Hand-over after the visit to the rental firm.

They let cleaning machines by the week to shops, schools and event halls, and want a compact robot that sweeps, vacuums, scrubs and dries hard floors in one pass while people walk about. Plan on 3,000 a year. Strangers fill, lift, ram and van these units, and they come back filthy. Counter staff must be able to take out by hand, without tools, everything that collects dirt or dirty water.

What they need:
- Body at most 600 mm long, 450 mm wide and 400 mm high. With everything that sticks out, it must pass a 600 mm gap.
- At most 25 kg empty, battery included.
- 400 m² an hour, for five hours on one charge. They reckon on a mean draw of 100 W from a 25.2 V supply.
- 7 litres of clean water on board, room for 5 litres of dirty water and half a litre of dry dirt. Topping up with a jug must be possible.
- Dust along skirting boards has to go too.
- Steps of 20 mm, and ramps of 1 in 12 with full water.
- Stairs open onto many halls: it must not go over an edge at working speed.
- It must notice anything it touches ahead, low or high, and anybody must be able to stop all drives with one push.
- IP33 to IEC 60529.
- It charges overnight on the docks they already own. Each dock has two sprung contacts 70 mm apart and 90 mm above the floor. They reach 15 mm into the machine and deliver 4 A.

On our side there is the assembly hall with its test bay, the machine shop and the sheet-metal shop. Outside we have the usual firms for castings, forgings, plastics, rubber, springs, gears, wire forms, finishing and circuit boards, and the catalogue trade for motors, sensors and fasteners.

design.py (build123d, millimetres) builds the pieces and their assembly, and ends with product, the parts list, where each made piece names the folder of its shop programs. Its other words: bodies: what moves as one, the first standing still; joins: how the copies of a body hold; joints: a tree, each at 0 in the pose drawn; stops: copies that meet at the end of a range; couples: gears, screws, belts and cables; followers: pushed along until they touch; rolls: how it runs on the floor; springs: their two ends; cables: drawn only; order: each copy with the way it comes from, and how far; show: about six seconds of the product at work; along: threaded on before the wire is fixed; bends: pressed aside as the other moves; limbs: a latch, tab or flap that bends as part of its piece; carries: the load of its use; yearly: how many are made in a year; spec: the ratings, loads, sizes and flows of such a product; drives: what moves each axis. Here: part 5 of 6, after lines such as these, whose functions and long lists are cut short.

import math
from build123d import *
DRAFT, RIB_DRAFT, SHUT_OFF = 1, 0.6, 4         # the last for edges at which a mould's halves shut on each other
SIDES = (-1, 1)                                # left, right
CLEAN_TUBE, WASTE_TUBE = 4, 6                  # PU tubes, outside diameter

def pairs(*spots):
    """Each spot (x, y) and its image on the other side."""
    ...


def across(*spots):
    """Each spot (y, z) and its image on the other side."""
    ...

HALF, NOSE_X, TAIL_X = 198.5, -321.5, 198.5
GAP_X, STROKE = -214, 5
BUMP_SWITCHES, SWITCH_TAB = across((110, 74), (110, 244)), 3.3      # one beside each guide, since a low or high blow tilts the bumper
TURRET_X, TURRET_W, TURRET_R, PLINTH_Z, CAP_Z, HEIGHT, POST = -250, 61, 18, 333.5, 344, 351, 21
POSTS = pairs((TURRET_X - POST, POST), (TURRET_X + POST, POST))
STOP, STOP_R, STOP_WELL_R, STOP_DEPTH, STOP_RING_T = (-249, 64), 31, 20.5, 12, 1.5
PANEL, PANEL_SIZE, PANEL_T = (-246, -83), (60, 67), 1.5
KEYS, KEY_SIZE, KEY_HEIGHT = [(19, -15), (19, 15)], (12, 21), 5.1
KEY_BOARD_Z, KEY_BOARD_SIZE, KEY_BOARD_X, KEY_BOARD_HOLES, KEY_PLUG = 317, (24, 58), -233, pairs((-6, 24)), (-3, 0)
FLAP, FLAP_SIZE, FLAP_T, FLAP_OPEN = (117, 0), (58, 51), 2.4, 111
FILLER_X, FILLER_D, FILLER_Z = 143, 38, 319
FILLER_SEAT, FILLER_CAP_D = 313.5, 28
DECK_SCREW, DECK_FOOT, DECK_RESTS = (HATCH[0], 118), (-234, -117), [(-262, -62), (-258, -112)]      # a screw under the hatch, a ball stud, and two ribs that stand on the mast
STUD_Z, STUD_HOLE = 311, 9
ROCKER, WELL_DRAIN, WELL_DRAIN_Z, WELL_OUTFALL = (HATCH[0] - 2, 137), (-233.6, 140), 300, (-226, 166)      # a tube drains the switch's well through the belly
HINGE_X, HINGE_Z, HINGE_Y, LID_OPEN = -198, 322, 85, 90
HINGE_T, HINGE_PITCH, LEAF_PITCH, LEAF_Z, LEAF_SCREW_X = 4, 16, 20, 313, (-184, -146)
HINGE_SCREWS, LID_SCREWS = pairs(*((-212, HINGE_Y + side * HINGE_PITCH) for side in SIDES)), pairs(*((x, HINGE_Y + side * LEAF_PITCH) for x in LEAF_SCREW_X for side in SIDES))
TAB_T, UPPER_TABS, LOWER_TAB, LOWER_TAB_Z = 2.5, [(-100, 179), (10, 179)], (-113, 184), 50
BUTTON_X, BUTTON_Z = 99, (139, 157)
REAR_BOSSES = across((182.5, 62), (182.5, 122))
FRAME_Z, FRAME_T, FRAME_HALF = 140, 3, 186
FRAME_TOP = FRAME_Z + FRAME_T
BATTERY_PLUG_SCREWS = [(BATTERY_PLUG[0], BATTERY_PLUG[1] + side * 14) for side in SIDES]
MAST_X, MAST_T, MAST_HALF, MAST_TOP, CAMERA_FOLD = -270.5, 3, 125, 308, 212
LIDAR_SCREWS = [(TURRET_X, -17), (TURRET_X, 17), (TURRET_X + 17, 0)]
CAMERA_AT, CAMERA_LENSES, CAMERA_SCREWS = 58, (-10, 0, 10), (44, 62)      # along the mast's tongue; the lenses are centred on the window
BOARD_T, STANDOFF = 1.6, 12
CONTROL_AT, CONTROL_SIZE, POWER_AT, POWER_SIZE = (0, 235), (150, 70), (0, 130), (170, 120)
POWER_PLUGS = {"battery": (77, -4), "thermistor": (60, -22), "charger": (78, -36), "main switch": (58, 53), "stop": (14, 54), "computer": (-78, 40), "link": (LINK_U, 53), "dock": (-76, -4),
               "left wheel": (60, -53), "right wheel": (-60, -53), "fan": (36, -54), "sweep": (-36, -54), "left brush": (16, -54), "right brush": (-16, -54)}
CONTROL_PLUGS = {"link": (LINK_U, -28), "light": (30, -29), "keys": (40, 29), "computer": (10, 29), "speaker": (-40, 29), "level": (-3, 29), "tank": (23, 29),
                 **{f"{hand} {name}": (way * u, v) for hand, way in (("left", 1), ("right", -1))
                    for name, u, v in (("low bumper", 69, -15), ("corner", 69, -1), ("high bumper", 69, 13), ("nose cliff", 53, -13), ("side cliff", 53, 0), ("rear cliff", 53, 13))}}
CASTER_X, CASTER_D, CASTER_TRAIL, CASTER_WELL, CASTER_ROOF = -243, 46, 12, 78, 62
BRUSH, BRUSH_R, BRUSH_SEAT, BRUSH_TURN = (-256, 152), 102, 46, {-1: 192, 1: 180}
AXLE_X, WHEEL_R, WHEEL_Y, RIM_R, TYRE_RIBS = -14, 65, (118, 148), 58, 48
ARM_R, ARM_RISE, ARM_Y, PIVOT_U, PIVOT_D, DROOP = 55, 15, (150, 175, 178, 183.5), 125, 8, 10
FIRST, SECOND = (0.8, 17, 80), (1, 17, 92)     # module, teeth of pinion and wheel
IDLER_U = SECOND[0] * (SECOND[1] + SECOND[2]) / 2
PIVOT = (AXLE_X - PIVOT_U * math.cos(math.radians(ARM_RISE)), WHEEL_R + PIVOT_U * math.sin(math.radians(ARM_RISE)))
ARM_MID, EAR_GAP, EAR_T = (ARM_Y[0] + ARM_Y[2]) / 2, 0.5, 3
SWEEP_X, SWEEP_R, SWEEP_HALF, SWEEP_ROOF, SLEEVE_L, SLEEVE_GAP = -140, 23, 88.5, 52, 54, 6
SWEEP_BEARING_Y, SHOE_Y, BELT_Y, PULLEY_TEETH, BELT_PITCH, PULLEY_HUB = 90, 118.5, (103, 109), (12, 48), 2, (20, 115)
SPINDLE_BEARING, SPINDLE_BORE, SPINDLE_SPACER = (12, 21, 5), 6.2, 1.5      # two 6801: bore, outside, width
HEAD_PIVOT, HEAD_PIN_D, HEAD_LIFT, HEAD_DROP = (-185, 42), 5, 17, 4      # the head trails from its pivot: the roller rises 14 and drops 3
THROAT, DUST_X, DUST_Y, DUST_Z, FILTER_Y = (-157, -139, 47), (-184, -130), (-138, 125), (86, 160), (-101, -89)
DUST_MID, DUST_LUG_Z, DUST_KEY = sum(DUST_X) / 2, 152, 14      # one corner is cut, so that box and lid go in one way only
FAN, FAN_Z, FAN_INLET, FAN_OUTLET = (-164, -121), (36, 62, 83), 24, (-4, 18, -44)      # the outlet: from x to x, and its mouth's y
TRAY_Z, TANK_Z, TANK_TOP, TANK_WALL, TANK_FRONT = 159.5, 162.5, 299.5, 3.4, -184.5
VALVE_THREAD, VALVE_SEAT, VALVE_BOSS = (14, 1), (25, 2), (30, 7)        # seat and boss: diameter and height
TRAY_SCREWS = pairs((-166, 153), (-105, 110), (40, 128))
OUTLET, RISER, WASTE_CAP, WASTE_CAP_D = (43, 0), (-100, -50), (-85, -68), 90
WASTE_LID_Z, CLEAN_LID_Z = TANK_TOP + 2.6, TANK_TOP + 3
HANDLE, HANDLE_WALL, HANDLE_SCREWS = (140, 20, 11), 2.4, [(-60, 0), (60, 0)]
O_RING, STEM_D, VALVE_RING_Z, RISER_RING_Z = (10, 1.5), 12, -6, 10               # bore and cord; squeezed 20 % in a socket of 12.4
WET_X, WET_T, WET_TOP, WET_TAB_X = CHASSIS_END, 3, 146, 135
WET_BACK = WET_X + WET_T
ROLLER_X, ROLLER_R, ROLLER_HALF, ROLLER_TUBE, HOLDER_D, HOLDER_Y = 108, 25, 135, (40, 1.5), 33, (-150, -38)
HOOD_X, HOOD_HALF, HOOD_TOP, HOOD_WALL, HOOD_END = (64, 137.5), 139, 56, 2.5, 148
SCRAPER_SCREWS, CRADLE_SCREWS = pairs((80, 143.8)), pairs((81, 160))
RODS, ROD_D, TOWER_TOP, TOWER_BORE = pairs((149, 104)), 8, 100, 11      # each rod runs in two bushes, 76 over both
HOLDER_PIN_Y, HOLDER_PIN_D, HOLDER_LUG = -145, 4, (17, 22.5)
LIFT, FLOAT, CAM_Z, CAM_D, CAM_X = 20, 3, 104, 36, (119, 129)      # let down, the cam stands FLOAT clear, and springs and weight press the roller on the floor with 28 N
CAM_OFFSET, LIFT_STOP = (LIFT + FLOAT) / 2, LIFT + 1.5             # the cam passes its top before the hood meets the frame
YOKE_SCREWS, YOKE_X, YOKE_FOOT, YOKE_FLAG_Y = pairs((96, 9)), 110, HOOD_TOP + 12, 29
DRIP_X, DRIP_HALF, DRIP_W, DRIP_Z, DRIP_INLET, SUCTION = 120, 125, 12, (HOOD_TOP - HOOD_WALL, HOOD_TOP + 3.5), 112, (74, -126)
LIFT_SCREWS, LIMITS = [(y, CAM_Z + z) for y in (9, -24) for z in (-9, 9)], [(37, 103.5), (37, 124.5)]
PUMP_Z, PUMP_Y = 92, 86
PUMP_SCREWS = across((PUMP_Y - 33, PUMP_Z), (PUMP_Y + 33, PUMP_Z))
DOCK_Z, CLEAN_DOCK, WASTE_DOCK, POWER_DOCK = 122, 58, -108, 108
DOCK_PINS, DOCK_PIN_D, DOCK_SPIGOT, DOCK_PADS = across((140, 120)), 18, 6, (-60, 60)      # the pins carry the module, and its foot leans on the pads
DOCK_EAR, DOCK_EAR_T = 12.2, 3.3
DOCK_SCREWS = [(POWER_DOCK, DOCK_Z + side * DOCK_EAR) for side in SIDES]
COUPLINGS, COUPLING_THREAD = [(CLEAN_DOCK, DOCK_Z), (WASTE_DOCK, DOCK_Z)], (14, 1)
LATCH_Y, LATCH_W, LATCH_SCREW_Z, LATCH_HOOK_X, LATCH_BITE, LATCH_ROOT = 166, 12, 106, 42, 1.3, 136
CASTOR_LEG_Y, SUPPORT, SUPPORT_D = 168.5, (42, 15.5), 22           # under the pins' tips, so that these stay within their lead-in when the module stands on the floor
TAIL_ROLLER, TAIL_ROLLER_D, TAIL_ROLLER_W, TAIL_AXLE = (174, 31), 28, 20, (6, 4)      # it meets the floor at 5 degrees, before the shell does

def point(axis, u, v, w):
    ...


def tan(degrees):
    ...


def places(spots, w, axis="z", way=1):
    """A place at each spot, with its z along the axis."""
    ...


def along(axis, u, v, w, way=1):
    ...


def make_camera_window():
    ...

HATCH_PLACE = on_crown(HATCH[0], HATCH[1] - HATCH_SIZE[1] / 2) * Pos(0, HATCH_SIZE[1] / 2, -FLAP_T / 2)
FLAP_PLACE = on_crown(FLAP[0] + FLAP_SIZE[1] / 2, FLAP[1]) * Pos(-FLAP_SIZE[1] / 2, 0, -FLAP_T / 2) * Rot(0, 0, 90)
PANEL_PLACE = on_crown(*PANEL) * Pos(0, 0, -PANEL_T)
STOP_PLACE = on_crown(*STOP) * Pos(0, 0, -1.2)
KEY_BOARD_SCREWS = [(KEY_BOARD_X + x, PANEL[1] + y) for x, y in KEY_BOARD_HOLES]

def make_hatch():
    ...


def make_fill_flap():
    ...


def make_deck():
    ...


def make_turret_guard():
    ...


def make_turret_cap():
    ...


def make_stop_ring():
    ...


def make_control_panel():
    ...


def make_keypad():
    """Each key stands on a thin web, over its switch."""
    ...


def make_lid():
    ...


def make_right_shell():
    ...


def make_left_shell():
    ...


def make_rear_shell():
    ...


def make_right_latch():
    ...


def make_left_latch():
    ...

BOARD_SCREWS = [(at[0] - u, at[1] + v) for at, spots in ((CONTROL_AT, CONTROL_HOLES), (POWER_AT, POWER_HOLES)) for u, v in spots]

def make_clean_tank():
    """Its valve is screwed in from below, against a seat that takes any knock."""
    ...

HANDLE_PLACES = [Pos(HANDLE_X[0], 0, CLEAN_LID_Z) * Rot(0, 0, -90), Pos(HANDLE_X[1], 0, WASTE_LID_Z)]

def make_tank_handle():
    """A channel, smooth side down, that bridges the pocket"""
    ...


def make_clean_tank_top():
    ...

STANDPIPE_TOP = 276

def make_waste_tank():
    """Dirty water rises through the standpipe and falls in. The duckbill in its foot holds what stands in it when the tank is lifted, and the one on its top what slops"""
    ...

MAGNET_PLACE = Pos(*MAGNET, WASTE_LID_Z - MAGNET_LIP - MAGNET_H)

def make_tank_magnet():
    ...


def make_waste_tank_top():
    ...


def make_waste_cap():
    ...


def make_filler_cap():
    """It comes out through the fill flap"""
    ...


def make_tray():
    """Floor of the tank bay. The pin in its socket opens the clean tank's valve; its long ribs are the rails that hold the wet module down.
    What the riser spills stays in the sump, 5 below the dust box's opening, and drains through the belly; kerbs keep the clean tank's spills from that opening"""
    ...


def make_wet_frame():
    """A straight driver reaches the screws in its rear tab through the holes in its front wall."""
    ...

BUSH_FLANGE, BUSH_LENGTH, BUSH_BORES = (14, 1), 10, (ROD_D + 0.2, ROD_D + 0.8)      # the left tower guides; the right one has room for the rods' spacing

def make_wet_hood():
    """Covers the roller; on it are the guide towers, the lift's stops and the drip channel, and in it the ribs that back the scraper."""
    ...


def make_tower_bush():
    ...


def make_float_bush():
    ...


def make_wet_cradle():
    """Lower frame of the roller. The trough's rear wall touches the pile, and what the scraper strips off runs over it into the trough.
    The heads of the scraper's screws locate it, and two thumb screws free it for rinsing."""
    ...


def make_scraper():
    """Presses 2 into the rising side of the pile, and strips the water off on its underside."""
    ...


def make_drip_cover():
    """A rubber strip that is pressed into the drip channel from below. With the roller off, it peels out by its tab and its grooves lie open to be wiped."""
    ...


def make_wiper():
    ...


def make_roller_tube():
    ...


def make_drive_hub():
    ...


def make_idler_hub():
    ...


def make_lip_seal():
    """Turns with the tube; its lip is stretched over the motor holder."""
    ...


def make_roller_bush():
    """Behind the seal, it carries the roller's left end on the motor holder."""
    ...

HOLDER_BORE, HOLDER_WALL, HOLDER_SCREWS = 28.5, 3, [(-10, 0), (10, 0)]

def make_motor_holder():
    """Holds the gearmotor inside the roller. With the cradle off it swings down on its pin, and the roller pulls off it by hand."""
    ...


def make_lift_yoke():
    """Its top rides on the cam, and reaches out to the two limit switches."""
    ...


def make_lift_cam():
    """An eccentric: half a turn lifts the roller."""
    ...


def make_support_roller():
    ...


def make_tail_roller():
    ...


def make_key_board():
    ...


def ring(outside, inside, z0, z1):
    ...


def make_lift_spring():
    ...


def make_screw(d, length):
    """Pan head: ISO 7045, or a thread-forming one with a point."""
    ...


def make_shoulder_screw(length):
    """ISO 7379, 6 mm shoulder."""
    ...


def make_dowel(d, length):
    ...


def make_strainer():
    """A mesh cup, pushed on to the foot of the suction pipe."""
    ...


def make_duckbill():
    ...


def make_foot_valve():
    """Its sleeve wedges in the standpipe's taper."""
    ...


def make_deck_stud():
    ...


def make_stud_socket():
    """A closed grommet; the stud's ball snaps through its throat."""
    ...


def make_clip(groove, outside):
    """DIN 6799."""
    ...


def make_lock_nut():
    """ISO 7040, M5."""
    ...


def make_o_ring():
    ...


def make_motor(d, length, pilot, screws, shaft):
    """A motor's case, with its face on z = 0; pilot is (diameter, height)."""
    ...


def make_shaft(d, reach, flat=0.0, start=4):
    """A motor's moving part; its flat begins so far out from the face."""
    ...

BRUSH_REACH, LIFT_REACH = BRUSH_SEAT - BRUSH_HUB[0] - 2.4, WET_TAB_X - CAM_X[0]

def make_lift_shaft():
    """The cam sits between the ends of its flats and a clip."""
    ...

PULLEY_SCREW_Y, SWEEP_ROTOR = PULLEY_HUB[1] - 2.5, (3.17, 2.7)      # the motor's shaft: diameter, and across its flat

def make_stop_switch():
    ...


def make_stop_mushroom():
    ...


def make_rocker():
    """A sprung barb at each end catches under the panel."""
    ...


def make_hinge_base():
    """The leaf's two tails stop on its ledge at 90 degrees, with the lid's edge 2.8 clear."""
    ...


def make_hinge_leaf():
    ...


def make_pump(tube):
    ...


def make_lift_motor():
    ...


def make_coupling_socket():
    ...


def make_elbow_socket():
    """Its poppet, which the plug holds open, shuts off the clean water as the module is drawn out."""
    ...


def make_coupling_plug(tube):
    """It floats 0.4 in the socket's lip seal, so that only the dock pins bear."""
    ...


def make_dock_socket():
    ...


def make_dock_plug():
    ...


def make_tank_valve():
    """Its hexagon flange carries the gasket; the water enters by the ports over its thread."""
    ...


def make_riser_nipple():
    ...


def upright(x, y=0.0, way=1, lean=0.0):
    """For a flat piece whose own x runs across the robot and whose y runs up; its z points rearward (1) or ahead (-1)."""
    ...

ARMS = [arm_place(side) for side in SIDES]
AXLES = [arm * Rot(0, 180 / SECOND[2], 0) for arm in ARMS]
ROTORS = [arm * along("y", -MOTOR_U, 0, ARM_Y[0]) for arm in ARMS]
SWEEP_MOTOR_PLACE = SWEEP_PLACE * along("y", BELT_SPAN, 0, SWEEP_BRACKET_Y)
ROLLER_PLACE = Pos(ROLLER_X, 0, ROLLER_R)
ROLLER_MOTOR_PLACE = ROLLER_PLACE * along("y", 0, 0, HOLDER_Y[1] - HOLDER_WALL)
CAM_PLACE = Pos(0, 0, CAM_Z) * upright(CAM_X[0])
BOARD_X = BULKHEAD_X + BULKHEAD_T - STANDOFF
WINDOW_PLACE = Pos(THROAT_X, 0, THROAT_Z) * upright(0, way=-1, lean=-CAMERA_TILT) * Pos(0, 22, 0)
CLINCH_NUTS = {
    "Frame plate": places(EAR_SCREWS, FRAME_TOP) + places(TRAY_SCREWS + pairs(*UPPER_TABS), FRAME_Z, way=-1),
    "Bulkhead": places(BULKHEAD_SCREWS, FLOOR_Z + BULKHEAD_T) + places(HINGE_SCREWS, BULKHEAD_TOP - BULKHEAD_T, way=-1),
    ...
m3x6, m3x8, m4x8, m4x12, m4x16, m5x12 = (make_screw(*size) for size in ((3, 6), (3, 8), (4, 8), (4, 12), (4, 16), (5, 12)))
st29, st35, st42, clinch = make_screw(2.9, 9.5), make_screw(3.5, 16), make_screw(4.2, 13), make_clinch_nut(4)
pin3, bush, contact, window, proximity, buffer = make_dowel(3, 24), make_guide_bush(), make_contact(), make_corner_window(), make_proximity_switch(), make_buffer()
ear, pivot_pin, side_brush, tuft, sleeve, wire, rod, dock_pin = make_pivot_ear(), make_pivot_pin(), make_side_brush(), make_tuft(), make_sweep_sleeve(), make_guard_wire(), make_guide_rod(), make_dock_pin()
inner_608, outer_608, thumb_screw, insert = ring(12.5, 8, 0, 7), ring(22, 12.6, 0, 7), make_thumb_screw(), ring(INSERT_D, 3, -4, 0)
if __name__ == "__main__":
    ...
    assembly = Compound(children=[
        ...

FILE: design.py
        WINDOW_PLACE * make_camera_window(),  # Camera window-1
        # shells, tanks and top
        Location() * make_left_shell(),  # Left shell-1
        Location() * make_right_shell(),  # Right shell-1
        *[p * m4x8 for p in places(pairs(*UPPER_TABS), FRAME_TOP + TAB_T)],  # Shell screw
        *[p * st35 for p in places(pairs(LOWER_TAB), LOWER_TAB_Z + TAB_T)],  # Shell foot screw
        Location() * make_tray(),  # Tank tray-1
        *[p * m4x8 for p in places(TRAY_SCREWS, FRAME_TOP + 2.5)],  # Tray screw
        Location() * make_clean_tank(),  # Clean tank-1
        Pos(*OUTLET, TANK_Z) * make_tank_valve(),  # Tank valve-1
        Pos(*RISER, TANK_Z) * make_riser_nipple(),  # Riser nipple-1
        *[p * make_o_ring() for p in (Pos(*OUTLET, TANK_Z + VALVE_RING_Z), Pos(*RISER, TANK_Z + RISER_RING_Z))],  # O-ring
        Location() * make_clean_tank_top(),  # Clean tank top-1
        Pos(FILLER_X, 0, FILLER_SEAT) * make_filler_cap(),  # Filler cap-1
        Pos(*RISER, STANDPIPE_TOP) * make_duckbill(),  # Duckbill valve-1
        Pos(*RISER, TANK_Z + 24) * make_foot_valve(),  # Foot valve-1
        MAGNET_PLACE * make_tank_magnet(),  # Tank magnet-1
        *[p * make_tank_handle() for p in HANDLE_PLACES],  # Tank handle

        *[handle * p * st42 for handle in HANDLE_PLACES for p in places(HANDLE_SCREWS, HANDLE_WALL)],  # Handle screw
        Location() * make_waste_tank(),  # Waste tank-1
        Location() * make_waste_tank_top(),  # Waste tank top-1
        Pos(*WASTE_CAP, WASTE_LID_Z) * make_waste_cap(),  # Waste cap-1
        Location() * make_lid(),  # Lid-1
        FLAP_PLACE * make_fill_flap(),  # Fill flap-1
        *[Pos(0, side * HINGE_Y, 0) * make_hinge_base() for side in SIDES],  # Hinge base
        *[Pos(0, side * HINGE_Y, 0) * make_hinge_leaf() for side in SIDES],  # Hinge leaf
        *[p * make_screw(3.5, 13) for p in places(LID_SCREWS, LEAF_Z, way=-1)],  # Lid screw
        *[p * m4x12 for p in places(HINGE_SCREWS, MAST_TOP + HINGE_T)],  # Hinge screw
        Location() * make_deck(),  # Deck-1
        along("z", *DECK_SCREW, MAST_TOP + 2.5) * m4x8,  # Deck screw-1
        Pos(*DECK_FOOT, STUD_Z) * make_deck_stud(),  # Deck stud-1
        Pos(*DECK_FOOT, MAST_TOP) * make_stud_socket(),  # Stud socket-1
        *[p * pin3 for p in places(POSTS, CAP_Z + 4.5 - 24)],  # Turret post
        Pos(TURRET_X, 0, CAP_Z) * make_turret_guard(),  # Turret guard-1
        Pos(TURRET_X, 0, HEIGHT - 0.8) * make_turret_cap(),  # Turret cap-1
        STOP_PLACE * make_stop_ring(),  # Stop ring-1
        STOP_PLACE * make_stop_switch(),  # Stop switch-1
        STOP_PLACE * make_stop_mushroom(),  # Stop button-1
        STOP_PLACE * ring(28, 22, -STOP_DEPTH - 4, -STOP_DEPTH),  # Stop nut-1
        Pos(*ROCKER, MAST_TOP + 2.5) * Rot(0, 0, 90) * make_rocker(),  # Main switch-1
        HATCH_PLACE * make_hatch(),  # Deck hatch-1
        Pos(KEY_BOARD_X, PANEL[1], KEY_BOARD_Z) * make_key_board(),  # Key board-1
        *[p * st29 for p in places(KEY_BOARD_SCREWS, KEY_BOARD_Z, way=-1)],  # Key board screw
        PANEL_PLACE * make_keypad(),  # Keypad-1
        PANEL_PLACE * make_control_panel(),  # Control panel-1
        # wet module
        along("x", WASTE_DOCK, DOCK_Z, WET_X) * make_coupling_socket(),  # Coupling socket-1
        along("x", CLEAN_DOCK, DOCK_Z, WET_X) * make_elbow_socket(),  # Elbow socket-1
        along("x", CLEAN_DOCK, DOCK_Z, WET_X) * make_coupling_plug(CLEAN_TUBE),  # Clean plug-1
        along("x", WASTE_DOCK, DOCK_Z, WET_X) * make_coupling_plug(WASTE_TUBE),  # Waste plug-1
        along("x", POWER_DOCK, DOCK_Z, WET_X) * make_dock_socket(),  # Dock socket-1
        along("x", POWER_DOCK, DOCK_Z, WET_X) * make_dock_plug(),  # Dock plug-1
        *[p * m3x6 for p in places(DOCK_SCREWS, WET_X - FRAME_T - DOCK_EAR_T, "x", -1)],  # Socket screw
        *[p * m3x6 for p in places(DOCK_SCREWS, WET_BACK + DOCK_EAR_T, "x")],  # Plug screw
        Location() * make_wet_frame(),  # Wet frame-1
        *[p * clinch for p in CLINCH_NUTS["Wet frame"]],  # Wet frame nut
        *[p * dock_pin for p in places(DOCK_PINS, WET_X, "x")],  # Dock pin
        *[p * m4x8 for p in places(DOCK_PINS, WET_BACK, "x")],  # Dock pin screw, thread lock
        Location() * make_rear_shell(),  # Rear shell-1
        *[p * st42 for p in places(REAR_BOSSES, WET_X, "x", -1)],  # Rear screw
        along("y", *TAIL_ROLLER, 0) * make_tail_roller(),  # Tail roller-1
        Location() * make_left_latch(),  # Left latch-1
        Location() * make_right_latch(),  # Right latch-1
        *[p * m4x8 for p in places(across((LATCH_Y, LATCH_SCREW_Z)), WET_BACK + 2.5, "x")],  # Latch screw
        along("x", PUMP_Y, PUMP_Z, WET_BACK) * make_pump(CLEAN_TUBE),  # Dosing pump-1
        along("x", -PUMP_Y, PUMP_Z, WET_BACK) * make_pump(WASTE_TUBE),  # Recovery pump-1
        *[p * m3x6 for p in places(PUMP_SCREWS, WET_BACK + 3, "x")],  # Pump screw
        *[along("y", *SUPPORT, side * (CASTOR_LEG_Y - WET_T - 0.2), -side) * make_support_roller() for side in SIDES],  # Support roller
        *[along("y", *SUPPORT, side * (CASTOR_LEG_Y - WET_T - 12), -side) * make_shoulder_screw(12) for side in SIDES],  # Support pin
        *[along("y", *SUPPORT, side * CASTOR_LEG_Y, side) * make_lock_nut() for side in SIDES],  # Support nut
        *[p * rod for p in places(RODS, WET_TOP - WET_T)],  # Guide rod
        *[p * m4x8 for p in places(RODS, WET_TOP)],  # Rod screw, thread lock
        *[p * make_lift_spring() for p in places(RODS, TOWER_TOP)],  # Lift spring
        Location() * make_lift_motor(),  # Lift motor-1
        CAM_PLACE * along("z", 0, 0, LIFT_REACH, -1) * make_lift_shaft(),  # Lift shaft-1
        *[p * m3x8 for p in places(LIFT_SCREWS, WET_TAB_X - WET_T, "x", -1)],  # Lift motor screw
        CAM_PLACE * make_lift_cam(),  # Lift cam-1
        CAM_PLACE * Pos(0, 0, -0.72) * Rot(0, 0, 90) * make_clip(5, 11),  # Cam clip-1
        *[Pos(0, 0, z) * upright(WET_TAB_X - WET_T, y, -1) * proximity for y, z in LIMITS],  # Limit switch
        *[p * m3x6 for p in places(LIMITS, WET_TAB_X - WET_T - SWITCH_TAB, "x", -1)],  # Limit screw
        Location() * make_lift_yoke(),  # Lift yoke-1
        *[p * st35 for p in places(YOKE_SCREWS, YOKE_FOOT + 2)],  # Yoke screw
        Location() * make_wet_hood(),  # Wet hood-1
        *[along("z", *RODS[0], z, way) * make_tower_bush() for z, way in ((TOWER_TOP - BUSH_FLANGE[1], 1), (ROLLER_R, -1))],  # Tower bush
        *[along("z", *RODS[1], z, way) * make_float_bush() for z, way in ((TOWER_TOP - BUSH_FLANGE[1], 1), (ROLLER_R, -1))],  # Float bush
        Pos(*SUCTION, 0) * make_strainer(),  # Strainer-1
        Location() * make_drip_cover(),  # Drip cover-1
        Location() * make_scraper(),  # Scraper-1
        Location() * make_wet_cradle(),  # Wet cradle-1
        *[p * st29 for p in places(SCRAPER_SCREWS, ROLLER_R - 1, way=-1)],  # Scraper screw
        *[p * insert for p in places(CRADLE_SCREWS, ROLLER_R, way=-1)],  # Cradle insert
        *[p * thumb_screw for p in places(CRADLE_SCREWS, ROLLER_R - 3, way=-1)],  # Cradle screw
        upright(HOOD_X[1] - ROLLER_R * tan(RIB_DRAFT), lean=RIB_DRAFT) * make_wiper(),  # Wiper-1
        ROLLER_PLACE * make_motor_holder(),  # Motor holder-1
        along("x", HOLDER_PIN_Y, ROLLER_R, ROLLER_X - HOLDER_LUG[1]) * make_dowel(HOLDER_PIN_D, 2 * HOLDER_LUG[1]),  # Holder pin-1
        ROLLER_MOTOR_PLACE * make_motor(28, 100, (13.8, 2), HOLDER_SCREWS, 8),  # Roller motor-1
        ROLLER_MOTOR_PLACE * make_shaft(8, 22, 7),  # Roller shaft-1
        *[ROLLER_PLACE * p * m3x8 for p in places(HOLDER_SCREWS, HOLDER_Y[1], "y")],  # Roller motor screw
        ROLLER_PLACE * along("y", 0, 0, HOLDER_Y[1] + 5) * make_drive_hub(),  # Drive hub-1
        ROLLER_PLACE * along("y", 0, 0, 0) * make_roller_tube(),  # Roller tube-1
        ROLLER_PLACE * along("y", 0, 0, 0) * ring(2 * ROLLER_R, ROLLER_TUBE[0] + 0.04, -ROLLER_HALF, ROLLER_HALF),  # Roller pile-1
        ROLLER_PLACE * along("y", 0, 0, -ROLLER_HALF) * make_lip_seal(),  # Lip seal-1
        ROLLER_PLACE * along("y", 0, 0, 5 - ROLLER_HALF) * make_roller_bush(),  # Roller bush-1
        ROLLER_PLACE * along("y", 0, 0, ROLLER_HALF, -1) * make_idler_hub(),  # Idler hub-1
        ROLLER_PLACE * along("y", 0, 0, HOOD_HALF + 7 - 24) * make_dowel(8, 24),  # Roller pin-1
        ROLLER_PLACE * along("y", 0, 0, HOOD_HALF) * inner_608,  # Roller bearing inner-1
        ROLLER_PLACE * along("y", 0, 0, HOOD_HALF) * outer_608,  # Roller bearing outer-1
    ])


# ---------------------------------------------------------------- product
BODY, BLACK, DARK = "#566470 paint", "black plastic", "#33363a plastic"
UP, DOWN, AHEAD, ASTERN, LEFT, RIGHT = [0, 0, 1], [0, 0, -1], [-1, 0, 0], [1, 0, 0], [0, -1, 0], [0, 1, 0]
HANDS = [(1, "left", -1), (2, "right", 1)]


def made(material, finish, *names, **more):
    return {name: {"folder": name.lower().replace(" ", "_"), "material": material, "finish": finish, **more} for name in names}


def bought(what, *names, **more):
    return {name: {"bought": what, **more} for name in names}


def unit(what, finish, material, **grams):
    """The parts of one bought unit, as name=grams or name=(grams, threads)."""
    return {name.replace("_", " "): {"bought": what, "finish": finish if k == 0 else "steel", "material": material if k == 0 else "steel",
                                     **({"grams": mass[0], "threads": mass[1]} if isinstance(mass, tuple) else {"grams": mass})} for k, (name, mass) in enumerate(grams.items())}


def threads(d, spots, w0, w1, axis="z", male=False, pitch=None):
    return [{"male": male, "d": d, "pitch": pitch or {2: 0.4, 3: 0.5, 4: 0.7, 5: 0.8}[d], "from": list(point(axis, u, v, w0)), "to": list(point(axis, u, v, w1))} for u, v in spots]


def coupling_thread(shoulder):
    return threads(COUPLING_THREAD[0], [(0, 0)], shoulder, 0, male=True, pitch=COUPLING_THREAD[1])


def copies(name, count, first=1):
    return [f"{name}-{k}" for k in range(first, first + count)]


def one(*names, k=1):
    return [f"{name}-{k}" for name in names]


def put(names, way=None, travel=30, **more):
    return {"put": names, **({"from": list(way), "travel": travel} if way else {}), **more}


def press_nuts(sheet):
    """A step for each way from which a sheet's nuts are pressed in."""
    ways = {}
    for k, place in enumerate(CLINCH_NUTS[sheet], 1):
        ways.setdefault(tuple(round(c) for c in way_of(place, z=1)), []).append(f"{sheet} nut-{k}")
    return [put(nuts, way, 20) for way, nuts in ways.items()]


def group(name, *steps):
    return {"group": name, "steps": list(steps)}


def way_of(place, x=0, y=0, z=0):
    return list((place * Pos(x, y, z)).position - place.position)


def spot(place, x=0, y=0, z=0):
    return list((place * Pos(x, y, z)).position)


def hinge(name, on, at, axis, **more):
    return {"name": name, "type": "hinge", "on": on, "moves": name, "at": list(at), "axis": list(axis), **more}


def slide(name, on, at, axis, travel, **more):
    return {"name": name, "type": "slide", "on": on, "moves": name, "at": list(at), "axis": list(axis), "range": [0, travel], **more}


def wheel_steps(k, hand, side):
    out, inward, axle = [0, side, 0], [0, -side, 0], AXLES[k - 1]
    bearing = lambda n: one("Axle bearing inner", "Axle bearing outer", k=2 * k - 2 + n)
    return [group(f"{hand} axle", put(one("Axle", k=k)), put([f"Axle pin-{2 * k}"], way_of(axle, x=1))),
            group(f"{hand} motor", put(one("Wheel motor", "Wheel rotor", k=k)), put(one("Pinion", k=k), out), put(one("Pinion screw", k=k), way_of(ARMS[k - 1], x=-1))),
            group(f"{hand} idler", put(one("Idler gear", k=k)), put(one("Idler bush", k=k), out)),
            group(f"{hand} tyred wheel", put(one("Wheel", k=k)), put(one("Tyre", k=k), inward, 40)),
            group(f"{hand} wheel module", put(one("Arm case", k=k)), put([f"@{hand} motor"], inward), put(copies("Wheel motor screw", 2, 2 * k - 1), out, 40),
                  put(one("Idler pin", k=k), out), put(bearing(1), out), put([f"@{hand} axle"], out, 60), put([f"@{hand} idler"], out), put(one("Output gear", k=k), out), put(bearing(2), out),
                  put(one("Arm cover", k=k), out), put(copies("Arm screw", 5, 5 * k - 4), out), put([f"Axle pin-{2 * k - 1}"], way_of(axle, z=0, x=1), 70),
                  put([f"@{hand} tyred wheel"], inward, 45), put(one("Axle screw, thread lock", k=k), inward),
                  put([f"{hand.title()} mudguard-1"], inward, 45), put(copies("Mudguard screw", 2, 2 * k - 1), inward, 50))]


def hang_steps(k, hand, side):
    return [put([f"@{hand} wheel module"], DOWN, 90), put(one("Pivot pin", k=k), [0, side, 0], 45), put(one("Pivot clip", k=k), DOWN, 60)]


def cable(d, *stations, finish="black rubber", body="frame"):
    """Stations are (x, y, z), or (body, x, y, z); the way at each runs from the one before to the one after."""
    spots = [Vector(*s[-3:]) for s in stations]
    ways = [((spots[min(k + 1, len(spots) - 1)] - p).normalized() if k < len(spots) - 1 else Vector()) + ((p - spots[k - 1]).normalized() if k else Vector()) for k, p in enumerate(spots)]
    return {"d": d, "finish": finish, "through": [[s[0] if len(s) == 4 else body, list(p), list(w.normalized())] for s, p, w in zip(stations, spots, ways)]}


def lead(d, board, plug, *stations):
    """A cable that starts in a socket of the power board or of the control board."""
    at, plugs = {"power": (POWER_AT, POWER_PLUGS), "control": (CONTROL_AT, CONTROL_PLUGS)}[board]
    y, z = at[0] - plugs[plug][0], at[1] + plugs[plug][1]
    return cable(d, (BOARD_X - BOARD_T, y, z), (BOARD_X - BOARD_T - 11, y, z), *stations)


def hose(d, *stations, body="wet module"):
    return cable(d, *stations, finish="white plastic", body=body)


def wet_cable(d, *stations):
    return cable(d, *stations, body="wet module")


def on_side(side, *stations):
    """Stations given for the right side, on either side."""
    return [(*s[:-2], side * s[-2], s[-1]) for s in stations]


LIDAR = "sealed 2D lidar IP65, 25 m, 10 Hz, 5 V 2 W, with motor and encoder"
LATCH_LIFT = 5
LIFT_OUT = {"comes_out": True, "holds_by": "hand"}
WHEEL_RATIO = FIRST[2] / FIRST[1] * SECOND[2] / SECOND[1]

product = {
    "name": "Commercial floor cleaning robot",
    "yearly": 3000,
    "pieces": {
        **made("PC-ABS", BODY, "Upper bumper", "Lower bumper", "Deck", "Deck hatch", "Turret guard", "Lid", "Fill flap", "Left shell", "Right shell", "Rear shell"),
        **made("PC", "#2a3cf0 plastic", "Light guide"), **made("PC", "#2b2d30 plastic", "Corner window"), **made("PC", "#4d7a80 plastic", "Clean tank", "Clean tank top"),
        **made("acrylic", "#3a3b3d plastic", "Camera bezel"), **made("acrylic", "#1b1c1e plastic", "Camera window", "Control panel"),
        **made("acrylic", "#e8cc3a plastic", "Stop ring"), **made("ABS", DARK, "Tank tray"), **made("ABS", "clear", "Dust box", "Dust lid"),
        **made("PP", "#70757a plastic", "Waste tank", "Waste tank top"), **made("PP", BLACK, "Left mudguard", "Right mudguard"), **made("PBT-GF30", DARK, "Wet hood", "Wet cradle"),
        **made("PA6-GF30", DARK, "Chassis", "Arm case", "Arm cover", "Idler gear", "Wheel", "Sweep housing", "Sweep guard", "Drive cap", "Drive hub", "Idler hub", "Tank handle"), **made("PA6-GF30", BLACK, "Charging block"),
        **made("PA6", BLACK, "Side brush", "Roller bush"), **made("acetal (POM)", "white plastic", "Output gear", "Lift cam", "Guide bush", "Tower bush"),
        **made("acetal (POM)", "#45484b plastic", "Left latch", "Right latch", "Float bush", "Tail roller"), **made("acetal (POM)", "#7d8790 plastic", "Support roller"),
        **made("rubber EPDM", "black rubber", "Bumper strip", "Fan mount", "Waste cap", "Filler cap", "Throat boot", "Drip strip", "Drip cover", "Exhaust duct"), **made("rubber NR", "black rubber", "Tyre"), **made("TPE", "#8d8f92 plastic", "Keypad"),
        **made("rubber NBR", "#14506e rubber", "Sweep sleeve", "Front skirt", "Rear skirt", "Wiper"), **made("rubber NBR", "black rubber", "Lip seal"), **made("foam", "black foam", "Battery pad", "Throat gasket", "Fan gasket", "Lidar gasket"),
        **made("galvanised steel DX51D", "zinc steel", "Frame plate", "Bulkhead", "Battery cover", "Pivot ear", "Sweep bracket", "Sweep hanger"),
        **made("aluminium 5052-H32", "aluminium", "Mast", "Bumper carrier", "Turret cap"), **made("aluminium 6061-T6", "aluminium", "Roller tube", "Motor holder"),
        **made("stainless steel 304", "stainless steel", "Wet frame", "Scraper", "Lift yoke", "Guard wire", "Bumper spring", "Lift spring"), **made("spring steel", "zinc steel", "Arm spring"),
        **made("stainless steel 303", "stainless steel", "Axle", "Pivot pin", "Sweep shaft", "Drive spindle", "Guide rod", "Dock pin"), **made("case-hardening steel 16MnCr5", "steel", "Pinion"), **made("phosphor bronze", "copper", "Charging contact"),
        **made("FR4", "green", "Control board", "Power board", "Key board"),
        **bought("TAPPING 4.2x13", "Frame screw", "Cover screw", "Sweep screw", "Rear screw"), **bought("TAPPING 3.5x16", "Bumper screw", "Shell foot screw"), **bought("TAPPING 3.5x13", "Lid screw"),
        **bought("TAPPING 2.9x9.5", "Arm screw", "Cap screw", "Key board screw"),
        # The screws in motors, pinions, the pulley, the pivot ears and the bumper's guides are set with medium thread lock.
        **bought("ISO7045 M3x6", "Sweep motor screw", "Switch screw", "Socket screw", "Battery plug screw"),
        **bought("ISO7045 M3x8", "Cliff screw", "Wheel motor screw", "Brush motor screw", "Board screw", "Lidar screw", "Camera screw", "Speaker screw"),
        **bought("ISO7045 M4x8", "Caster screw", "Buffer screw", "Bracket screw", "Mast screw", "Ear screw", "Bulkhead screw", "Computer screw", "Charger screw", "Shell screw", "Tray screw", "Deck screw"),
        **bought("CLINCH M4", "Frame plate nut", "Bulkhead nut", "Mast nut", "Sweep bracket nut"), **bought("CLINCH M3", "Speaker nut"), **bought("ORING 10x1.5", "O-ring"),
        **bought("INSERT M3x4", "Guard insert", "Cradle insert"), **bought("DIN6799 4", "Head clip"),
        # What is fastened in the wet is stainless.
        **{name: {"bought": what, "finish": "stainless steel"} for what, names in {
            "TAPPING 3.5x16": ["Yoke screw"], "TAPPING 4.2x13": ["Handle screw"], "TAPPING 2.9x9.5": ["Scraper screw", "Mudguard screw"], "ISO7045 M3x6": ["Pump screw", "Limit screw", "Plug screw"],
            "ISO7045 M3x8": ["Lift motor screw", "Roller motor screw"], "ISO7045 M4x8": ["Latch screw", "Dock pin screw, thread lock", "Rod screw, thread lock"],
            "ISO7040 M5": ["Support nut"], "DIN6799 5": ["Cam clip"], "ISO2338 8x24": ["Roller pin"], "ISO2338 4x45": ["Holder pin"]}.items() for name in names},
        # The clinch nuts in the stainless wet frame are the precipitation-hardened kind that is sold for such sheet (type SP).
        "Wet frame nut": {"bought": "CLINCH M4", "finish": "stainless steel", "material": "hardened stainless steel A286"},
        **bought("ISO7045 M4x12", "Hinge screw"), **bought("ISO7045 M4x16", "Fan screw"), **bought("ISO7045 M5x12", "Axle screw, thread lock"), **bought("ISO4026 M3x3", "Pinion screw"), **bought("ISO4026 M3x4", "Pulley screw"), **bought("DIN6799 6", "Pivot clip"), **bought(f"STANDOFF M3x{STANDOFF}", "Standoff"),
        **bought("ISO2338 3x24", "Axle pin"), **bought("ISO2338 2x8", "Dog pin"), **bought("MAGNET 6x3", "Tank magnet"), **bought("ISO2338 3x24", "Turret post", finish="blackened steel"),
        **unit("hardened and ground dowel pin ISO 8734 5 x 26", "steel", "bearing steel 100Cr6", Idler_pin=4), **unit("oiled sintered bronze bush 5 x 8 x 16", "bronze", "sintered bronze", Idler_bush=3),
        **bought("BEARING 6001", "Axle bearing inner", "Axle bearing outer"), **bought("BEARING 608", "Sweep bearing inner", "Sweep bearing outer"),
        **bought("BEARING 6801", "Spindle bearing inner", "Spindle bearing outer"), **unit("spacer ring 12 x 14.8 x 1.5", "steel", "steel", Spindle_spacer=0.7),
        **{f"Roller bearing {ring}": {"bought": "sealed stainless ball bearing S608-2RS, 8 x 22 x 7", "finish": "stainless steel", "material": "stainless steel 420", "grams": grams}
           for ring, grams in (("inner", 3), ("outer", 9))},
        **bought("high knurled thumb screw DIN 464 M3 x 8, stainless", "Guard screw", "Cradle screw", finish="stainless steel", material="stainless steel 304", grams=3.7, threads=threads(3, [(0, 0)], 0, -8, male=True)),
        **bought("flat knurled thumb screw M2 x 6, stainless", "Brush screw", finish="stainless steel", material="stainless steel 304", grams=1.7, threads=threads(2, [(0, 0)], 0, -6, male=True)),
        **unit("grooved clevis pin 5 x 9", "zinc steel", "steel", Head_pin=2),
        **unit("sealed rocker switch IP65 with panel gasket, 19 x 13 cut-out, 6 A 30 V DC", BLACK, "PA6", Main_switch=5),
        **unit("ball stud 6 mm with thread-forming shank 4.2 x 10", "zinc steel", "steel", Deck_stud=(3, threads(4.2, [(0, 0)], 0, 10, male=True, pitch=-1.4))),
        **unit("closed grommet 9 mm for a 6 mm ball stud", "black rubber", "rubber EPDM", Stud_socket=1),
        **unit("shoulder screw ISO 7379 6 x 20 M5, stainless", "stainless steel", "stainless steel 304", Guide_pin=(9, threads(5, [(0, 0)], -20, -29.5, male=True))),
        **unit("shoulder screw ISO 7379 6 x 12 M5, stainless", "stainless steel", "stainless steel 304", Support_pin=(7, threads(5, [(0, 0)], -12, -21.5, male=True))),
        **unit("lithium-ion battery pack 25.2 V 24 Ah, 7S5P 21700, with protection board and thermistor", "#2456a8 plastic", "ABS", Battery=3600),
        **unit("blade plug for battery packs, 3 poles 30 A, with two guide pins and 4 mm2 lead", BLACK, "PBT-GF30", Battery_plug=(9, threads(3, BATTERY_PLUG_SCREWS, FRAME_Z, FRAME_Z - 4))),
        **unit("sealed brushless motor IP54, 42 mm 24 V 35 W, 0.07 N m at 3000 rpm, with Hall encoder and driver", "black paint", "steel", Wheel_motor=(330, threads(3, pairs((0, 13)), 0, -7)), Wheel_rotor=4.5),
        **unit("geared motor 25 mm 24 V 5 W, 40:1, 0.2 N m, with suppression capacitors", "zinc steel", "steel", Brush_motor=(105, threads(3, [(-8.5, 0), (8.5, 0)], 0, -7)), Brush_shaft=(3, threads(2, [(0, 0)], BRUSH_REACH, BRUSH_REACH - 5))),
        **unit("brushless motor 36 mm 24 V 25 W, 0.056 N m at 4200 rpm, with Hall encoder and driver", "zinc steel", "steel", Sweep_motor=(230, threads(3, pairs((0, 12.5)), 0, -7)), Sweep_rotor=2),
        **unit("sealed brushless geared motor 28 mm 24 V 30 W, 15:1, 0.8 N m, with Hall encoder and driver", "black paint", "steel", Roller_motor=(300, threads(3, HOLDER_SCREWS, 0, -7)), Roller_shaft=15),
        **unit("self-locking worm geared motor 24 V 4 W, 150:1, 1 N m, 8 mm shaft with two flats, with encoder and suppression capacitors", "zinc steel", "zinc", Lift_motor=(165, threads(3, LIFT_SCREWS, WET_TAB_X, WET_TAB_X + 7, "x")), Lift_shaft=12),
        **unit("blower with brushless motor 24 V 50 W, 18000 rpm, with Hall encoder and driver", BLACK, "PA6-GF30", Fan=(190, threads(4, [(0, 0)], FAN_Z[0], FAN_Z[0] + 9)), Fan_impeller=20),
        **unit(LIDAR, BLACK, "ABS", Lidar=(90, threads(3, LIDAR_SCREWS, MAST_TOP, MAST_TOP + 7))), **unit(LIDAR, DARK, "ABS", Lidar_head=20),
        **bought("swivel castor 46 mm, 25 kg, PU wheel", "Caster socket", finish=DARK, material="PA6", grams=30, threads=threads(4, pairs((0, 17)), CASTER_ROOF, CASTER_ROOF - 5)),
        **bought("swivel castor 46 mm, 25 kg, PU wheel", "Caster fork", "Caster wheel", finish=DARK, material="PA6", grams=65),
        **unit("torque hinge 1.5 N m with a stop at 90 degrees for 15 N m, stainless", "stainless steel", "stainless steel 304", Hinge_base=70, Hinge_leaf=100),
        **bought("emergency stop switch 22 mm, 2 NC, latching", "Stop switch", finish=BLACK, material="PA6", grams=35, threads=threads(22, [(0, 0)], -STOP_DEPTH, -22, male=True, pitch=1)),
        **bought("emergency stop switch 22 mm, 2 NC, latching", "Stop button", finish="#b8402e plastic", material="PA6", grams=5),
        **unit("panel nut M22x1", BLACK, "PA6", Stop_nut=(2, threads(22, [(0, 0)], -STOP_DEPTH, -STOP_DEPTH - 4, pitch=1))),
        **unit("depth camera, USB, 5 V 2 W", BLACK, "aluminium", Depth_camera=(35, threads(3, [(0, s) for s in CAMERA_SCREWS], 0, 6))),
        **unit("fanless navigation computer 9 to 36 V 10 W with inertial unit, Wi-Fi and 4G", "black paint", "aluminium", Navigation_computer=420),
        **unit("line laser obstacle sensor 5 V 0.5 W", BLACK, "ABS", Corner_sensor=12), **unit("infrared cliff sensor 5 V", BLACK, "ABS", Cliff_sensor=(5, threads(3, [(0, 9)], 0, 7))),
        **unit("inductive proximity switch 5 V, 4 mm on all metals", BLACK, "ABS", Bumper_switch=6), **unit("sealed inductive proximity switch 5 V, 4 mm, side sensing", BLACK, "ABS", Limit_switch=6),
        **unit("sealed capacitive level sensor 5 V, senses through the wall", BLACK, "ABS", Level_sensor=7), **unit("sealed Hall switch 5 V, either pole, 3 mT", BLACK, "ABS", Tank_switch=4),
        **unit("speaker 8 ohm 2 W", BLACK, "ABS", Speaker=30), **unit("side-lit flexible LED strip 5 V 2 W, blue", "white plastic", "PET", LED_strip=8),
        **unit("peristaltic dosing pump 24 V 3 W, 10 to 100 ml/min, shut when it stands", "white plastic", "PP", Dosing_pump=110), **unit("diaphragm pump for dirty water 24 V 6 W", "grey plastic", "PP", Recovery_pump=140),
        **unit("screw-in spring poppet tank valve M14x1, 12 mm stem, EPDM seals and gasket", "white plastic", "acetal", Tank_valve=(6, threads(VALVE_THREAD[0], [(0, 0)], VALVE_SEAT[1], VALVE_BOSS[1], male=True, pitch=VALVE_THREAD[1]))),
        **unit("duckbill check valve, push-in, 12 mm", "black rubber", "rubber EPDM", Foot_valve=1), **unit("O-ring nipple 12 mm, push-in for 6 mm tube", "grey plastic", "ABS", Riser_nipple=3),
        **unit("panel hose coupling M14x1, socket, EPDM lip seal", "white plastic", "acetal", Coupling_socket=(3, coupling_thread(-FRAME_T))),
        **unit("duckbill check valve, push-on, 14 mm", "black rubber", "rubber EPDM", Duckbill_valve=1), **unit("suction strainer, 0.5 mm stainless mesh, push-on, 9 mm", "stainless steel", "stainless steel 304", Strainer=2),
        **unit("self-closing panel hose coupling M14x1, swivel elbow socket with spring poppet valve, EPDM lip seal", "white plastic", "acetal", Elbow_socket=(4, coupling_thread(-FRAME_T))),
        **unit("panel hose coupling M14x1, plug, push-in for 4 mm tube", "white plastic", "acetal", Clean_plug=(3, coupling_thread(WET_T))),
        **unit("panel hose coupling M14x1, plug, push-in for 6 mm tube", "white plastic", "acetal", Waste_plug=(3, coupling_thread(WET_T))),
        **unit("sealed blind-mate socket with floating contacts, 16 poles 5 A", BLACK, "PBT-GF30", Dock_socket=15), **unit("sealed blind-mate plug, 16 poles 5 A", BLACK, "PBT-GF30", Dock_plug=15),
        **unit("rubber-metal buffer 15 x 20 M4, 70 Shore A", "black rubber", "rubber NR", Rubber_buffer=(8, threads(4, [(0, 0)], 0, 7))), **unit("split grommet 32 mm", "black rubber", "rubber EPDM", Grommet=3), **unit("grommet 14 mm", "black rubber", "rubber EPDM", Mast_grommet=1),
        **unit("grommet 14 mm for 2 mm sheet", "black rubber", "rubber EPDM", Sensor_grommet=1),
        **unit("timing pulley GT2 48 teeth, bore 12", "aluminium", "aluminium", Roller_pulley=(19, threads(3, [(PULLEY_SCREW_Y, 0)], SPINDLE_BEARING[0] / 2, PULLEY_HUB[0] / 2, "x"))),
        **unit("timing pulley GT2 12 teeth, D-bore 3.17", "aluminium", "aluminium", Motor_pulley=2),
        **unit("timing belt GT2 176 x 6", "black rubber", "rubber CR", Sweep_belt=2), **unit("pleated dust filter 50 x 70 x 12 in a foam frame", "white", "paper", Dust_filter=10),

        **unit("microfibre roller sleeve 40 x 50 x 270", "#b9b9b9 felt", "felt", Roller_pile=60),
        **unit("nylon bristle tuft 50 mm", BLACK, "PA6", Bristle_tuft=0.4),
    },
    "bodies": {
        "frame": ["Chassis-1"],
        "bumper": [*one("Bumper carrier", "Upper bumper", "Lower bumper", "Light guide", "LED strip", "Bumper strip", "Camera bezel", "Camera window"), *copies("Bumper screw", 8), *copies("Guide pin", 4)],
        **{name: members for k, hand, side in HANDS for name, members in {
            f"{hand} arm": [*one("Arm case", "Arm cover", "Wheel motor", "Idler pin", k=k), *copies("Arm screw", 5, 5 * k - 4), *copies("Wheel motor screw", 2, 2 * k - 1), *copies("Axle bearing outer", 2, 2 * k - 1),
                            f"{hand.title()} mudguard-1", *copies("Mudguard screw", 2, 2 * k - 1)],
            f"{hand} wheel": [*one("Wheel", "Tyre", "Axle", "Output gear", "Axle screw, thread lock", k=k), *copies("Axle pin", 2, 2 * k - 1), *copies("Axle bearing inner", 2, 2 * k - 1)],
            f"{hand} idler": one("Idler gear", "Idler bush", k=k), f"{hand} rotor": one("Wheel rotor", "Pinion", "Pinion screw", k=k),
            f"{hand} brush": [*one("Brush shaft", "Side brush", "Brush screw", k=k), *copies("Bristle tuft", 3, 3 * k - 2)], f"{hand} support roller": one("Support roller", k=k)}.items()},
        "caster swivel": ["Caster fork-1"], "caster wheel": ["Caster wheel-1"], "lidar": ["Lidar head-1"], "fan": ["Fan impeller-1"], "stop button": ["Stop button-1"],
        "sweep head": [*one("Sweep housing", "Sweep guard", "Drive cap", "Sweep bearing outer", "Front skirt", "Rear skirt", "Sweep bracket", "Sweep motor", "Sweep belt"), *copies("Guard insert", 4), *copies("Guard screw", 4),
                       *(copy for name in ("Guard wire", "Spindle bearing outer", "Cap screw", "Sweep bracket nut", "Bracket screw", "Sweep motor screw") for copy in copies(name, 2))],
        "sweep roller": [*one("Sweep shaft", "Dog pin", "Sweep bearing inner", "Drive spindle", "Spindle spacer", "Roller pulley", "Pulley screw"), *copies("Sweep sleeve", 3), *copies("Spindle bearing inner", 2)],
        "sweep rotor": one("Sweep rotor", "Motor pulley"),
        "wet module": [*one("Wet frame", "Rear shell", "Left latch", "Right latch", "Dock plug", "Dosing pump", "Recovery pump", "Lift motor", "Clean plug", "Waste plug"),
                       *(copy for name in ("Wet frame nut", "Support nut", "Plug screw", "Dock pin", "Dock pin screw, thread lock", "Latch screw", "Support pin", "Guide rod", "Rod screw, thread lock", "Limit switch", "Limit screw") for copy in copies(name, 2)),
                       *(copy for name in ("Rear screw", "Pump screw", "Lift motor screw") for copy in copies(name, 4))],
        "lift cam": one("Lift shaft", "Lift cam", "Cam clip"), "tail roller": ["Tail roller-1"],
        "wet lift": [*one("Wet hood", "Drip cover", "Scraper", "Wet cradle", "Wiper", "Lift yoke", "Motor holder", "Holder pin", "Roller motor", "Roller bearing outer", "Strainer"),
                     *(copy for name in ("Scraper screw", "Cradle insert", "Cradle screw", "Tower bush", "Float bush", "Yoke screw", "Roller motor screw") for copy in copies(name, 2))],
        "wet roller": one("Roller shaft", "Drive hub", "Roller tube", "Roller pile", "Lip seal", "Roller bush", "Idler hub", "Roller pin", "Roller bearing inner"),
        "lid": ["Lid-1", *copies("Hinge leaf", 2), *copies("Lid screw", 8)], "fill flap": ["Fill flap-1"], "deck hatch": ["Deck hatch-1"],
        "clean tank": [*one("Clean tank", "Clean tank top", "Tank valve", "O-ring", "Filler cap", "Tank handle"), *copies("Handle screw", 2)],
        "waste tank": [*one("Waste tank", "Waste tank top", "Waste cap", "Duckbill valve", "Foot valve", "Tank magnet"), "Tank handle-2", *copies("Handle screw", 2, 3)], "dust box": one("Dust box", "Dust filter", "Dust lid"),
    },
    # The welds are hot-plate welds of plastics. Pads, gaskets, the level sensor and the tank switch have adhesive backs.
    # The tanks' caps are rubber plugs and the dust lid a hooked lid: they come off by hand
    # Thumb screws free the sweep guard and the wet cradle, and with them both rollers, by hand. The wet roller is renewed as a whole, with its bonded pile.
    # Thumb screws hold the side brushes too. The sweep module comes off with a screwdriver, not by hand
    "joins": [
        *([f"{a}-1", f"{b}-1", how] for how, both_ in {
            "glue": [("Camera bezel", "Upper bumper"), ("Camera window", "Upper bumper"), ("Light guide", "Upper bumper"), ("LED strip", "Light guide"), ("Bumper strip", "Lower bumper"), ("Battery pad", "Frame plate"),
                     ("Turret cap", "Turret guard"), ("Stop ring", "Deck"), ("Control panel", "Deck"), ("Keypad", "Control panel"), ("Front skirt", "Sweep guard"), ("Rear skirt", "Sweep guard"), ("Wiper", "Wet cradle"),
                     ("Fan gasket", "Fan"), ("Lidar gasket", "Lidar"), ("Throat gasket", "Sweep hanger"), ("Throat boot", "Sweep hanger"), ("Drip strip", "Mast"), ("Roller bush", "Roller tube"),
                     ("Drive hub", "Roller tube"), ("Idler hub", "Roller tube"), ("Roller pile", "Roller tube"),
                     ("Motor pulley", "Sweep rotor"), ("Riser nipple", "Tank tray"), ("Level sensor", "Bulkhead"), ("Tank switch", "Bulkhead"), ("Roller pin", "Idler hub"), ("Lip seal", "Roller tube")],
            "weld": [("Clean tank top", "Clean tank"), ("Waste tank top", "Waste tank")], "overmould": [("Waste tank top", "Tank magnet")],
            "press": [("Waste cap", "Waste tank top"), ("Filler cap", "Clean tank top"), ("Holder pin", "Wet hood"), ("Duckbill valve", "Waste tank"), ("Strainer", "Wet hood"),
                      ("Drip cover", "Wet hood"), ("Foot valve", "Waste tank"), ("Exhaust duct", "Fan"), ("Dog pin", "Sweep shaft"), ("Sweep bearing inner", "Sweep shaft")],
            "snap": [("Main switch", "Deck"), ("Dust lid", "Dust box"), ("Cam clip", "Lift shaft"), ("Sensor grommet", "Bulkhead"), ("Stud socket", "Mast"), ("Deck stud", "Stud socket")]}.items() for a, b in both_),
        *([f"{a}-{k}", f"{b}-{k}", how] for k in (1, 2) for a, b, how in (("Idler pin", "Arm case", "press"), ("Idler bush", "Idler gear", "press"), ("Tyre", "Wheel", "glue"), ("Head clip", "Head pin", "snap"))),
        *([copy, f"{base}-1", how] for name, count, base, how in (
            ("Corner window", 2, "Chassis", "glue"), ("Corner sensor", 2, "Chassis", "glue"), ("Charging contact", 2, "Charging block", "glue"), ("Standoff", len(BOARD_SCREWS), "Bulkhead", "press"), ("Grommet", 2, "Bulkhead", "snap"), ("Mast grommet", 3, "Mast", "snap"),
            ("Guard insert", 4, "Sweep housing", "press"), ("Cradle insert", 2, "Wet hood", "press"), ("Tower bush", 2, "Wet hood", "press"), ("Float bush", 2, "Wet hood", "press"),
            ("Turret post", 4, "Deck", "glue"), ("Turret post", 4, "Turret guard", "glue"), ("Sweep sleeve", 3, "Sweep shaft", "glue"), ("Guard wire", 2, "Sweep guard", "glue"),
            ("Speaker nut", 2, "Bulkhead", "press"), *((f"{sheet} nut", len(nuts), sheet, "press") for sheet, nuts in CLINCH_NUTS.items())) for copy in copies(name, count)),
        *([f"Axle pin-{k}", f"Axle-{(k + 1) // 2}", "press"] for k in range(1, 5)), *([f"Bristle tuft-{k}", f"Side brush-{(k + 2) // 3}", "glue"] for k in range(1, 7)),
        *([f"Pivot clip-{k}", f"Pivot pin-{k}", "snap"] for k in (1, 2)),
    ],
    "joints": [
        slide("wet module", "frame", (WET_X, 0, DOCK_Z), ASTERN, 200, comes_out=True, holds_by=one("Left latch", "Frame plate"), after={"left latch": LATCH_LIFT, "right latch": LATCH_LIFT}),
        # The robot's weight holds each arm at 0; its range is the droop into gaps and behind steps.
        *(joint for k, hand, side in HANDS for joint in (
            hinge(f"{hand} arm", "frame", (PIVOT[0], side * ARM_MID, PIVOT[1]), RIGHT, range=[0, DROOP]),
            hinge(f"{hand} wheel", f"{hand} arm", (AXLE_X, side * sum(WHEEL_Y) / 2, WHEEL_R), LEFT),
            hinge(f"{hand} idler", f"{hand} arm", spot(ARMS[k - 1], -IDLER_U, ARM_MID), LEFT), hinge(f"{hand} rotor", f"{hand} arm", spot(ROTORS[k - 1]), LEFT),
            hinge(f"{hand} brush", "frame", (BRUSH[0], side * BRUSH[1], BRUSH_SEAT), (0, 0, side)), hinge(f"{hand} support roller", "wet module", (SUPPORT[0], side * (CASTOR_LEG_Y - 8), SUPPORT[1]), LEFT))),
        hinge("caster swivel", "frame", (CASTER_X, 0, CASTER_ROOF), UP), hinge("caster wheel", "caster swivel", (CASTER_X + CASTER_TRAIL, 0, CASTER_D / 2), LEFT),
        # The sweep head floats: its weight rests on the floor, which lifts it over sills and lets it down into dips.
        hinge("sweep head", "frame", (HEAD_PIVOT[0], 0, HEAD_PIVOT[1]), LEFT, range=[-HEAD_DROP, HEAD_LIFT], holds_by="load"),
        hinge("sweep roller", "sweep head", (SWEEP_X, 0, SWEEP_R), RIGHT), hinge("sweep rotor", "sweep head", spot(SWEEP_MOTOR_PLACE), RIGHT), hinge("fan", "frame", (*FAN, FAN_Z[1]), UP),
        hinge("tail roller", "wet module", (TAIL_ROLLER[0], 0, TAIL_ROLLER[1]), LEFT),
        # The floor ends the lift's travel at 0; over a dip the roller drops FLOAT further, on to the cam
        hinge("lift cam", "wet module", (CAM_X[0], 0, CAM_Z), ASTERN, range=[0, 180]), slide("wet lift", "wet module", (RODS[0][0], 0, TOWER_TOP), UP, LIFT_STOP, holds_by="load"),
        hinge("wet roller", "wet lift", (ROLLER_X, 0, ROLLER_R), RIGHT),
        slide("bumper", "frame", (MAST_X, 0, 167), ASTERN, STROKE), hinge("lidar", "frame", (TURRET_X, 0, 338), UP),
        slide("stop button", "frame", spot(STOP_PLACE), way_of(STOP_PLACE, z=-1), 3, holds_by=one("Stop switch", "Stop button")),
        hinge("lid", "frame", (HINGE_X, 0, HINGE_Z), LEFT, range=[0, LID_OPEN], holds_by=one("Hinge base", "Hinge leaf")),
        hinge("fill flap", "lid", spot(FLAP_PLACE), way_of(FLAP_PLACE, x=-1), range=[0, FLAP_OPEN], holds_by="hand"),
        hinge("deck hatch", "frame", spot(HATCH_PLACE), way_of(HATCH_PLACE, x=-1), range=[0, FLAP_OPEN], holds_by="hand"),
        # Tanks and dust box stay down by their weight, and are lifted out by hand
        slide("clean tank", "frame", (*OUTLET, TANK_Z), UP, 160, **LIFT_OUT, after={"lid": LID_OPEN}), slide("waste tank", "frame", (*RISER, TANK_Z), UP, 160, **LIFT_OUT, after={"lid": LID_OPEN}),
        slide("dust box", "frame", (DUST_MID, 0, DUST_Z[1]), UP, 90, **LIFT_OUT, after={"lid": LID_OPEN, "waste tank": 160}),
    ],
    "limbs": [
        *({"name": f"{hand} latch", "of": f"{hand.title()} latch-1", "box": [[0, -HALF - 1, LATCH_ROOT], [BUTTON_X, HALF + 1, BUTTON_Z[1]]], "at": [WET_BACK + 5, side * LATCH_Y, LATCH_ROOT], "axis": RIGHT, "range": [0, LATCH_LIFT]}
          for k, hand, side in HANDS),
        *({"name": name, "of": "Keypad-1", "box": [[x - 8, min(y / 5, 2 * y), -10], [x + 8, max(y / 5, 2 * y), 3]],
           "at": spot(PANEL_PLACE, x, y / 5, -0.5), "axis": way_of(PANEL_PLACE, x=-y / abs(y)), "range": [0, 2.8]} for name, (x, y) in zip(("start key", "home key"), KEYS)),
    ],
    "stops": [
        *({"joint": f"{hand} arm", "at": at, "between": [f"Arm case-{k}", f"Rubber buffer-{k + n}"]} for k, hand, side in HANDS for at, n in ((0, 0), (DROOP, 2))),
        *({"joint": joint, "at": at, "between": one(a, b)} for joint, at, a, b in (
            ("bumper", 0, "Guide pin", "Guide bush"), ("bumper", STROKE, "Bumper carrier", "Guide bush"), ("stop button", 3, "Stop button", "Stop switch"),
            ("wet module", 0, "Wet frame", "Frame plate"), ("wet lift", LIFT_STOP, "Wet hood", "Wet frame"),
            ("sweep head", -HEAD_DROP, "Sweep housing", "Sweep hanger"), ("sweep head", HEAD_LIFT, "Sweep guard", "Chassis"), ("lid", 0, "Lid", "Clean tank top"), ("lid", LID_OPEN, "Hinge leaf", "Hinge base"),
            ("fill flap", 0, "Fill flap", "Lid"), ("fill flap", FLAP_OPEN, "Fill flap", "Lid"), ("deck hatch", 0, "Deck hatch", "Deck"), ("deck hatch", FLAP_OPEN, "Deck hatch", "Deck"),
            ("clean tank", 0, "Clean tank", "Tank tray"), ("waste tank", 0, "Waste tank", "Tank tray"), ("dust box", 0, "Dust box", "Throat gasket"))),
    ],
    "couples": [
        *(couple for k, hand, side in HANDS for couple in (
            {"follows": f"{hand} idler", "drive": f"{hand} wheel", "ratio": -SECOND[2] / SECOND[1], "between": one("Idler gear", "Output gear", k=k)},
            {"follows": f"{hand} rotor", "drive": f"{hand} idler", "ratio": -FIRST[2] / FIRST[1], "between": one("Pinion", "Idler gear", k=k)})),
        {"follows": "sweep rotor", "drive": "sweep roller", "between": one("Motor pulley", "Roller pulley"), "belt": "Sweep belt-1"},
    ],
    "followers": [{"joint": "wet lift", "between": one("Lift yoke", "Lift cam"), "toward": -1}],
    "bends": [one("Throat boot", "Sweep housing")],
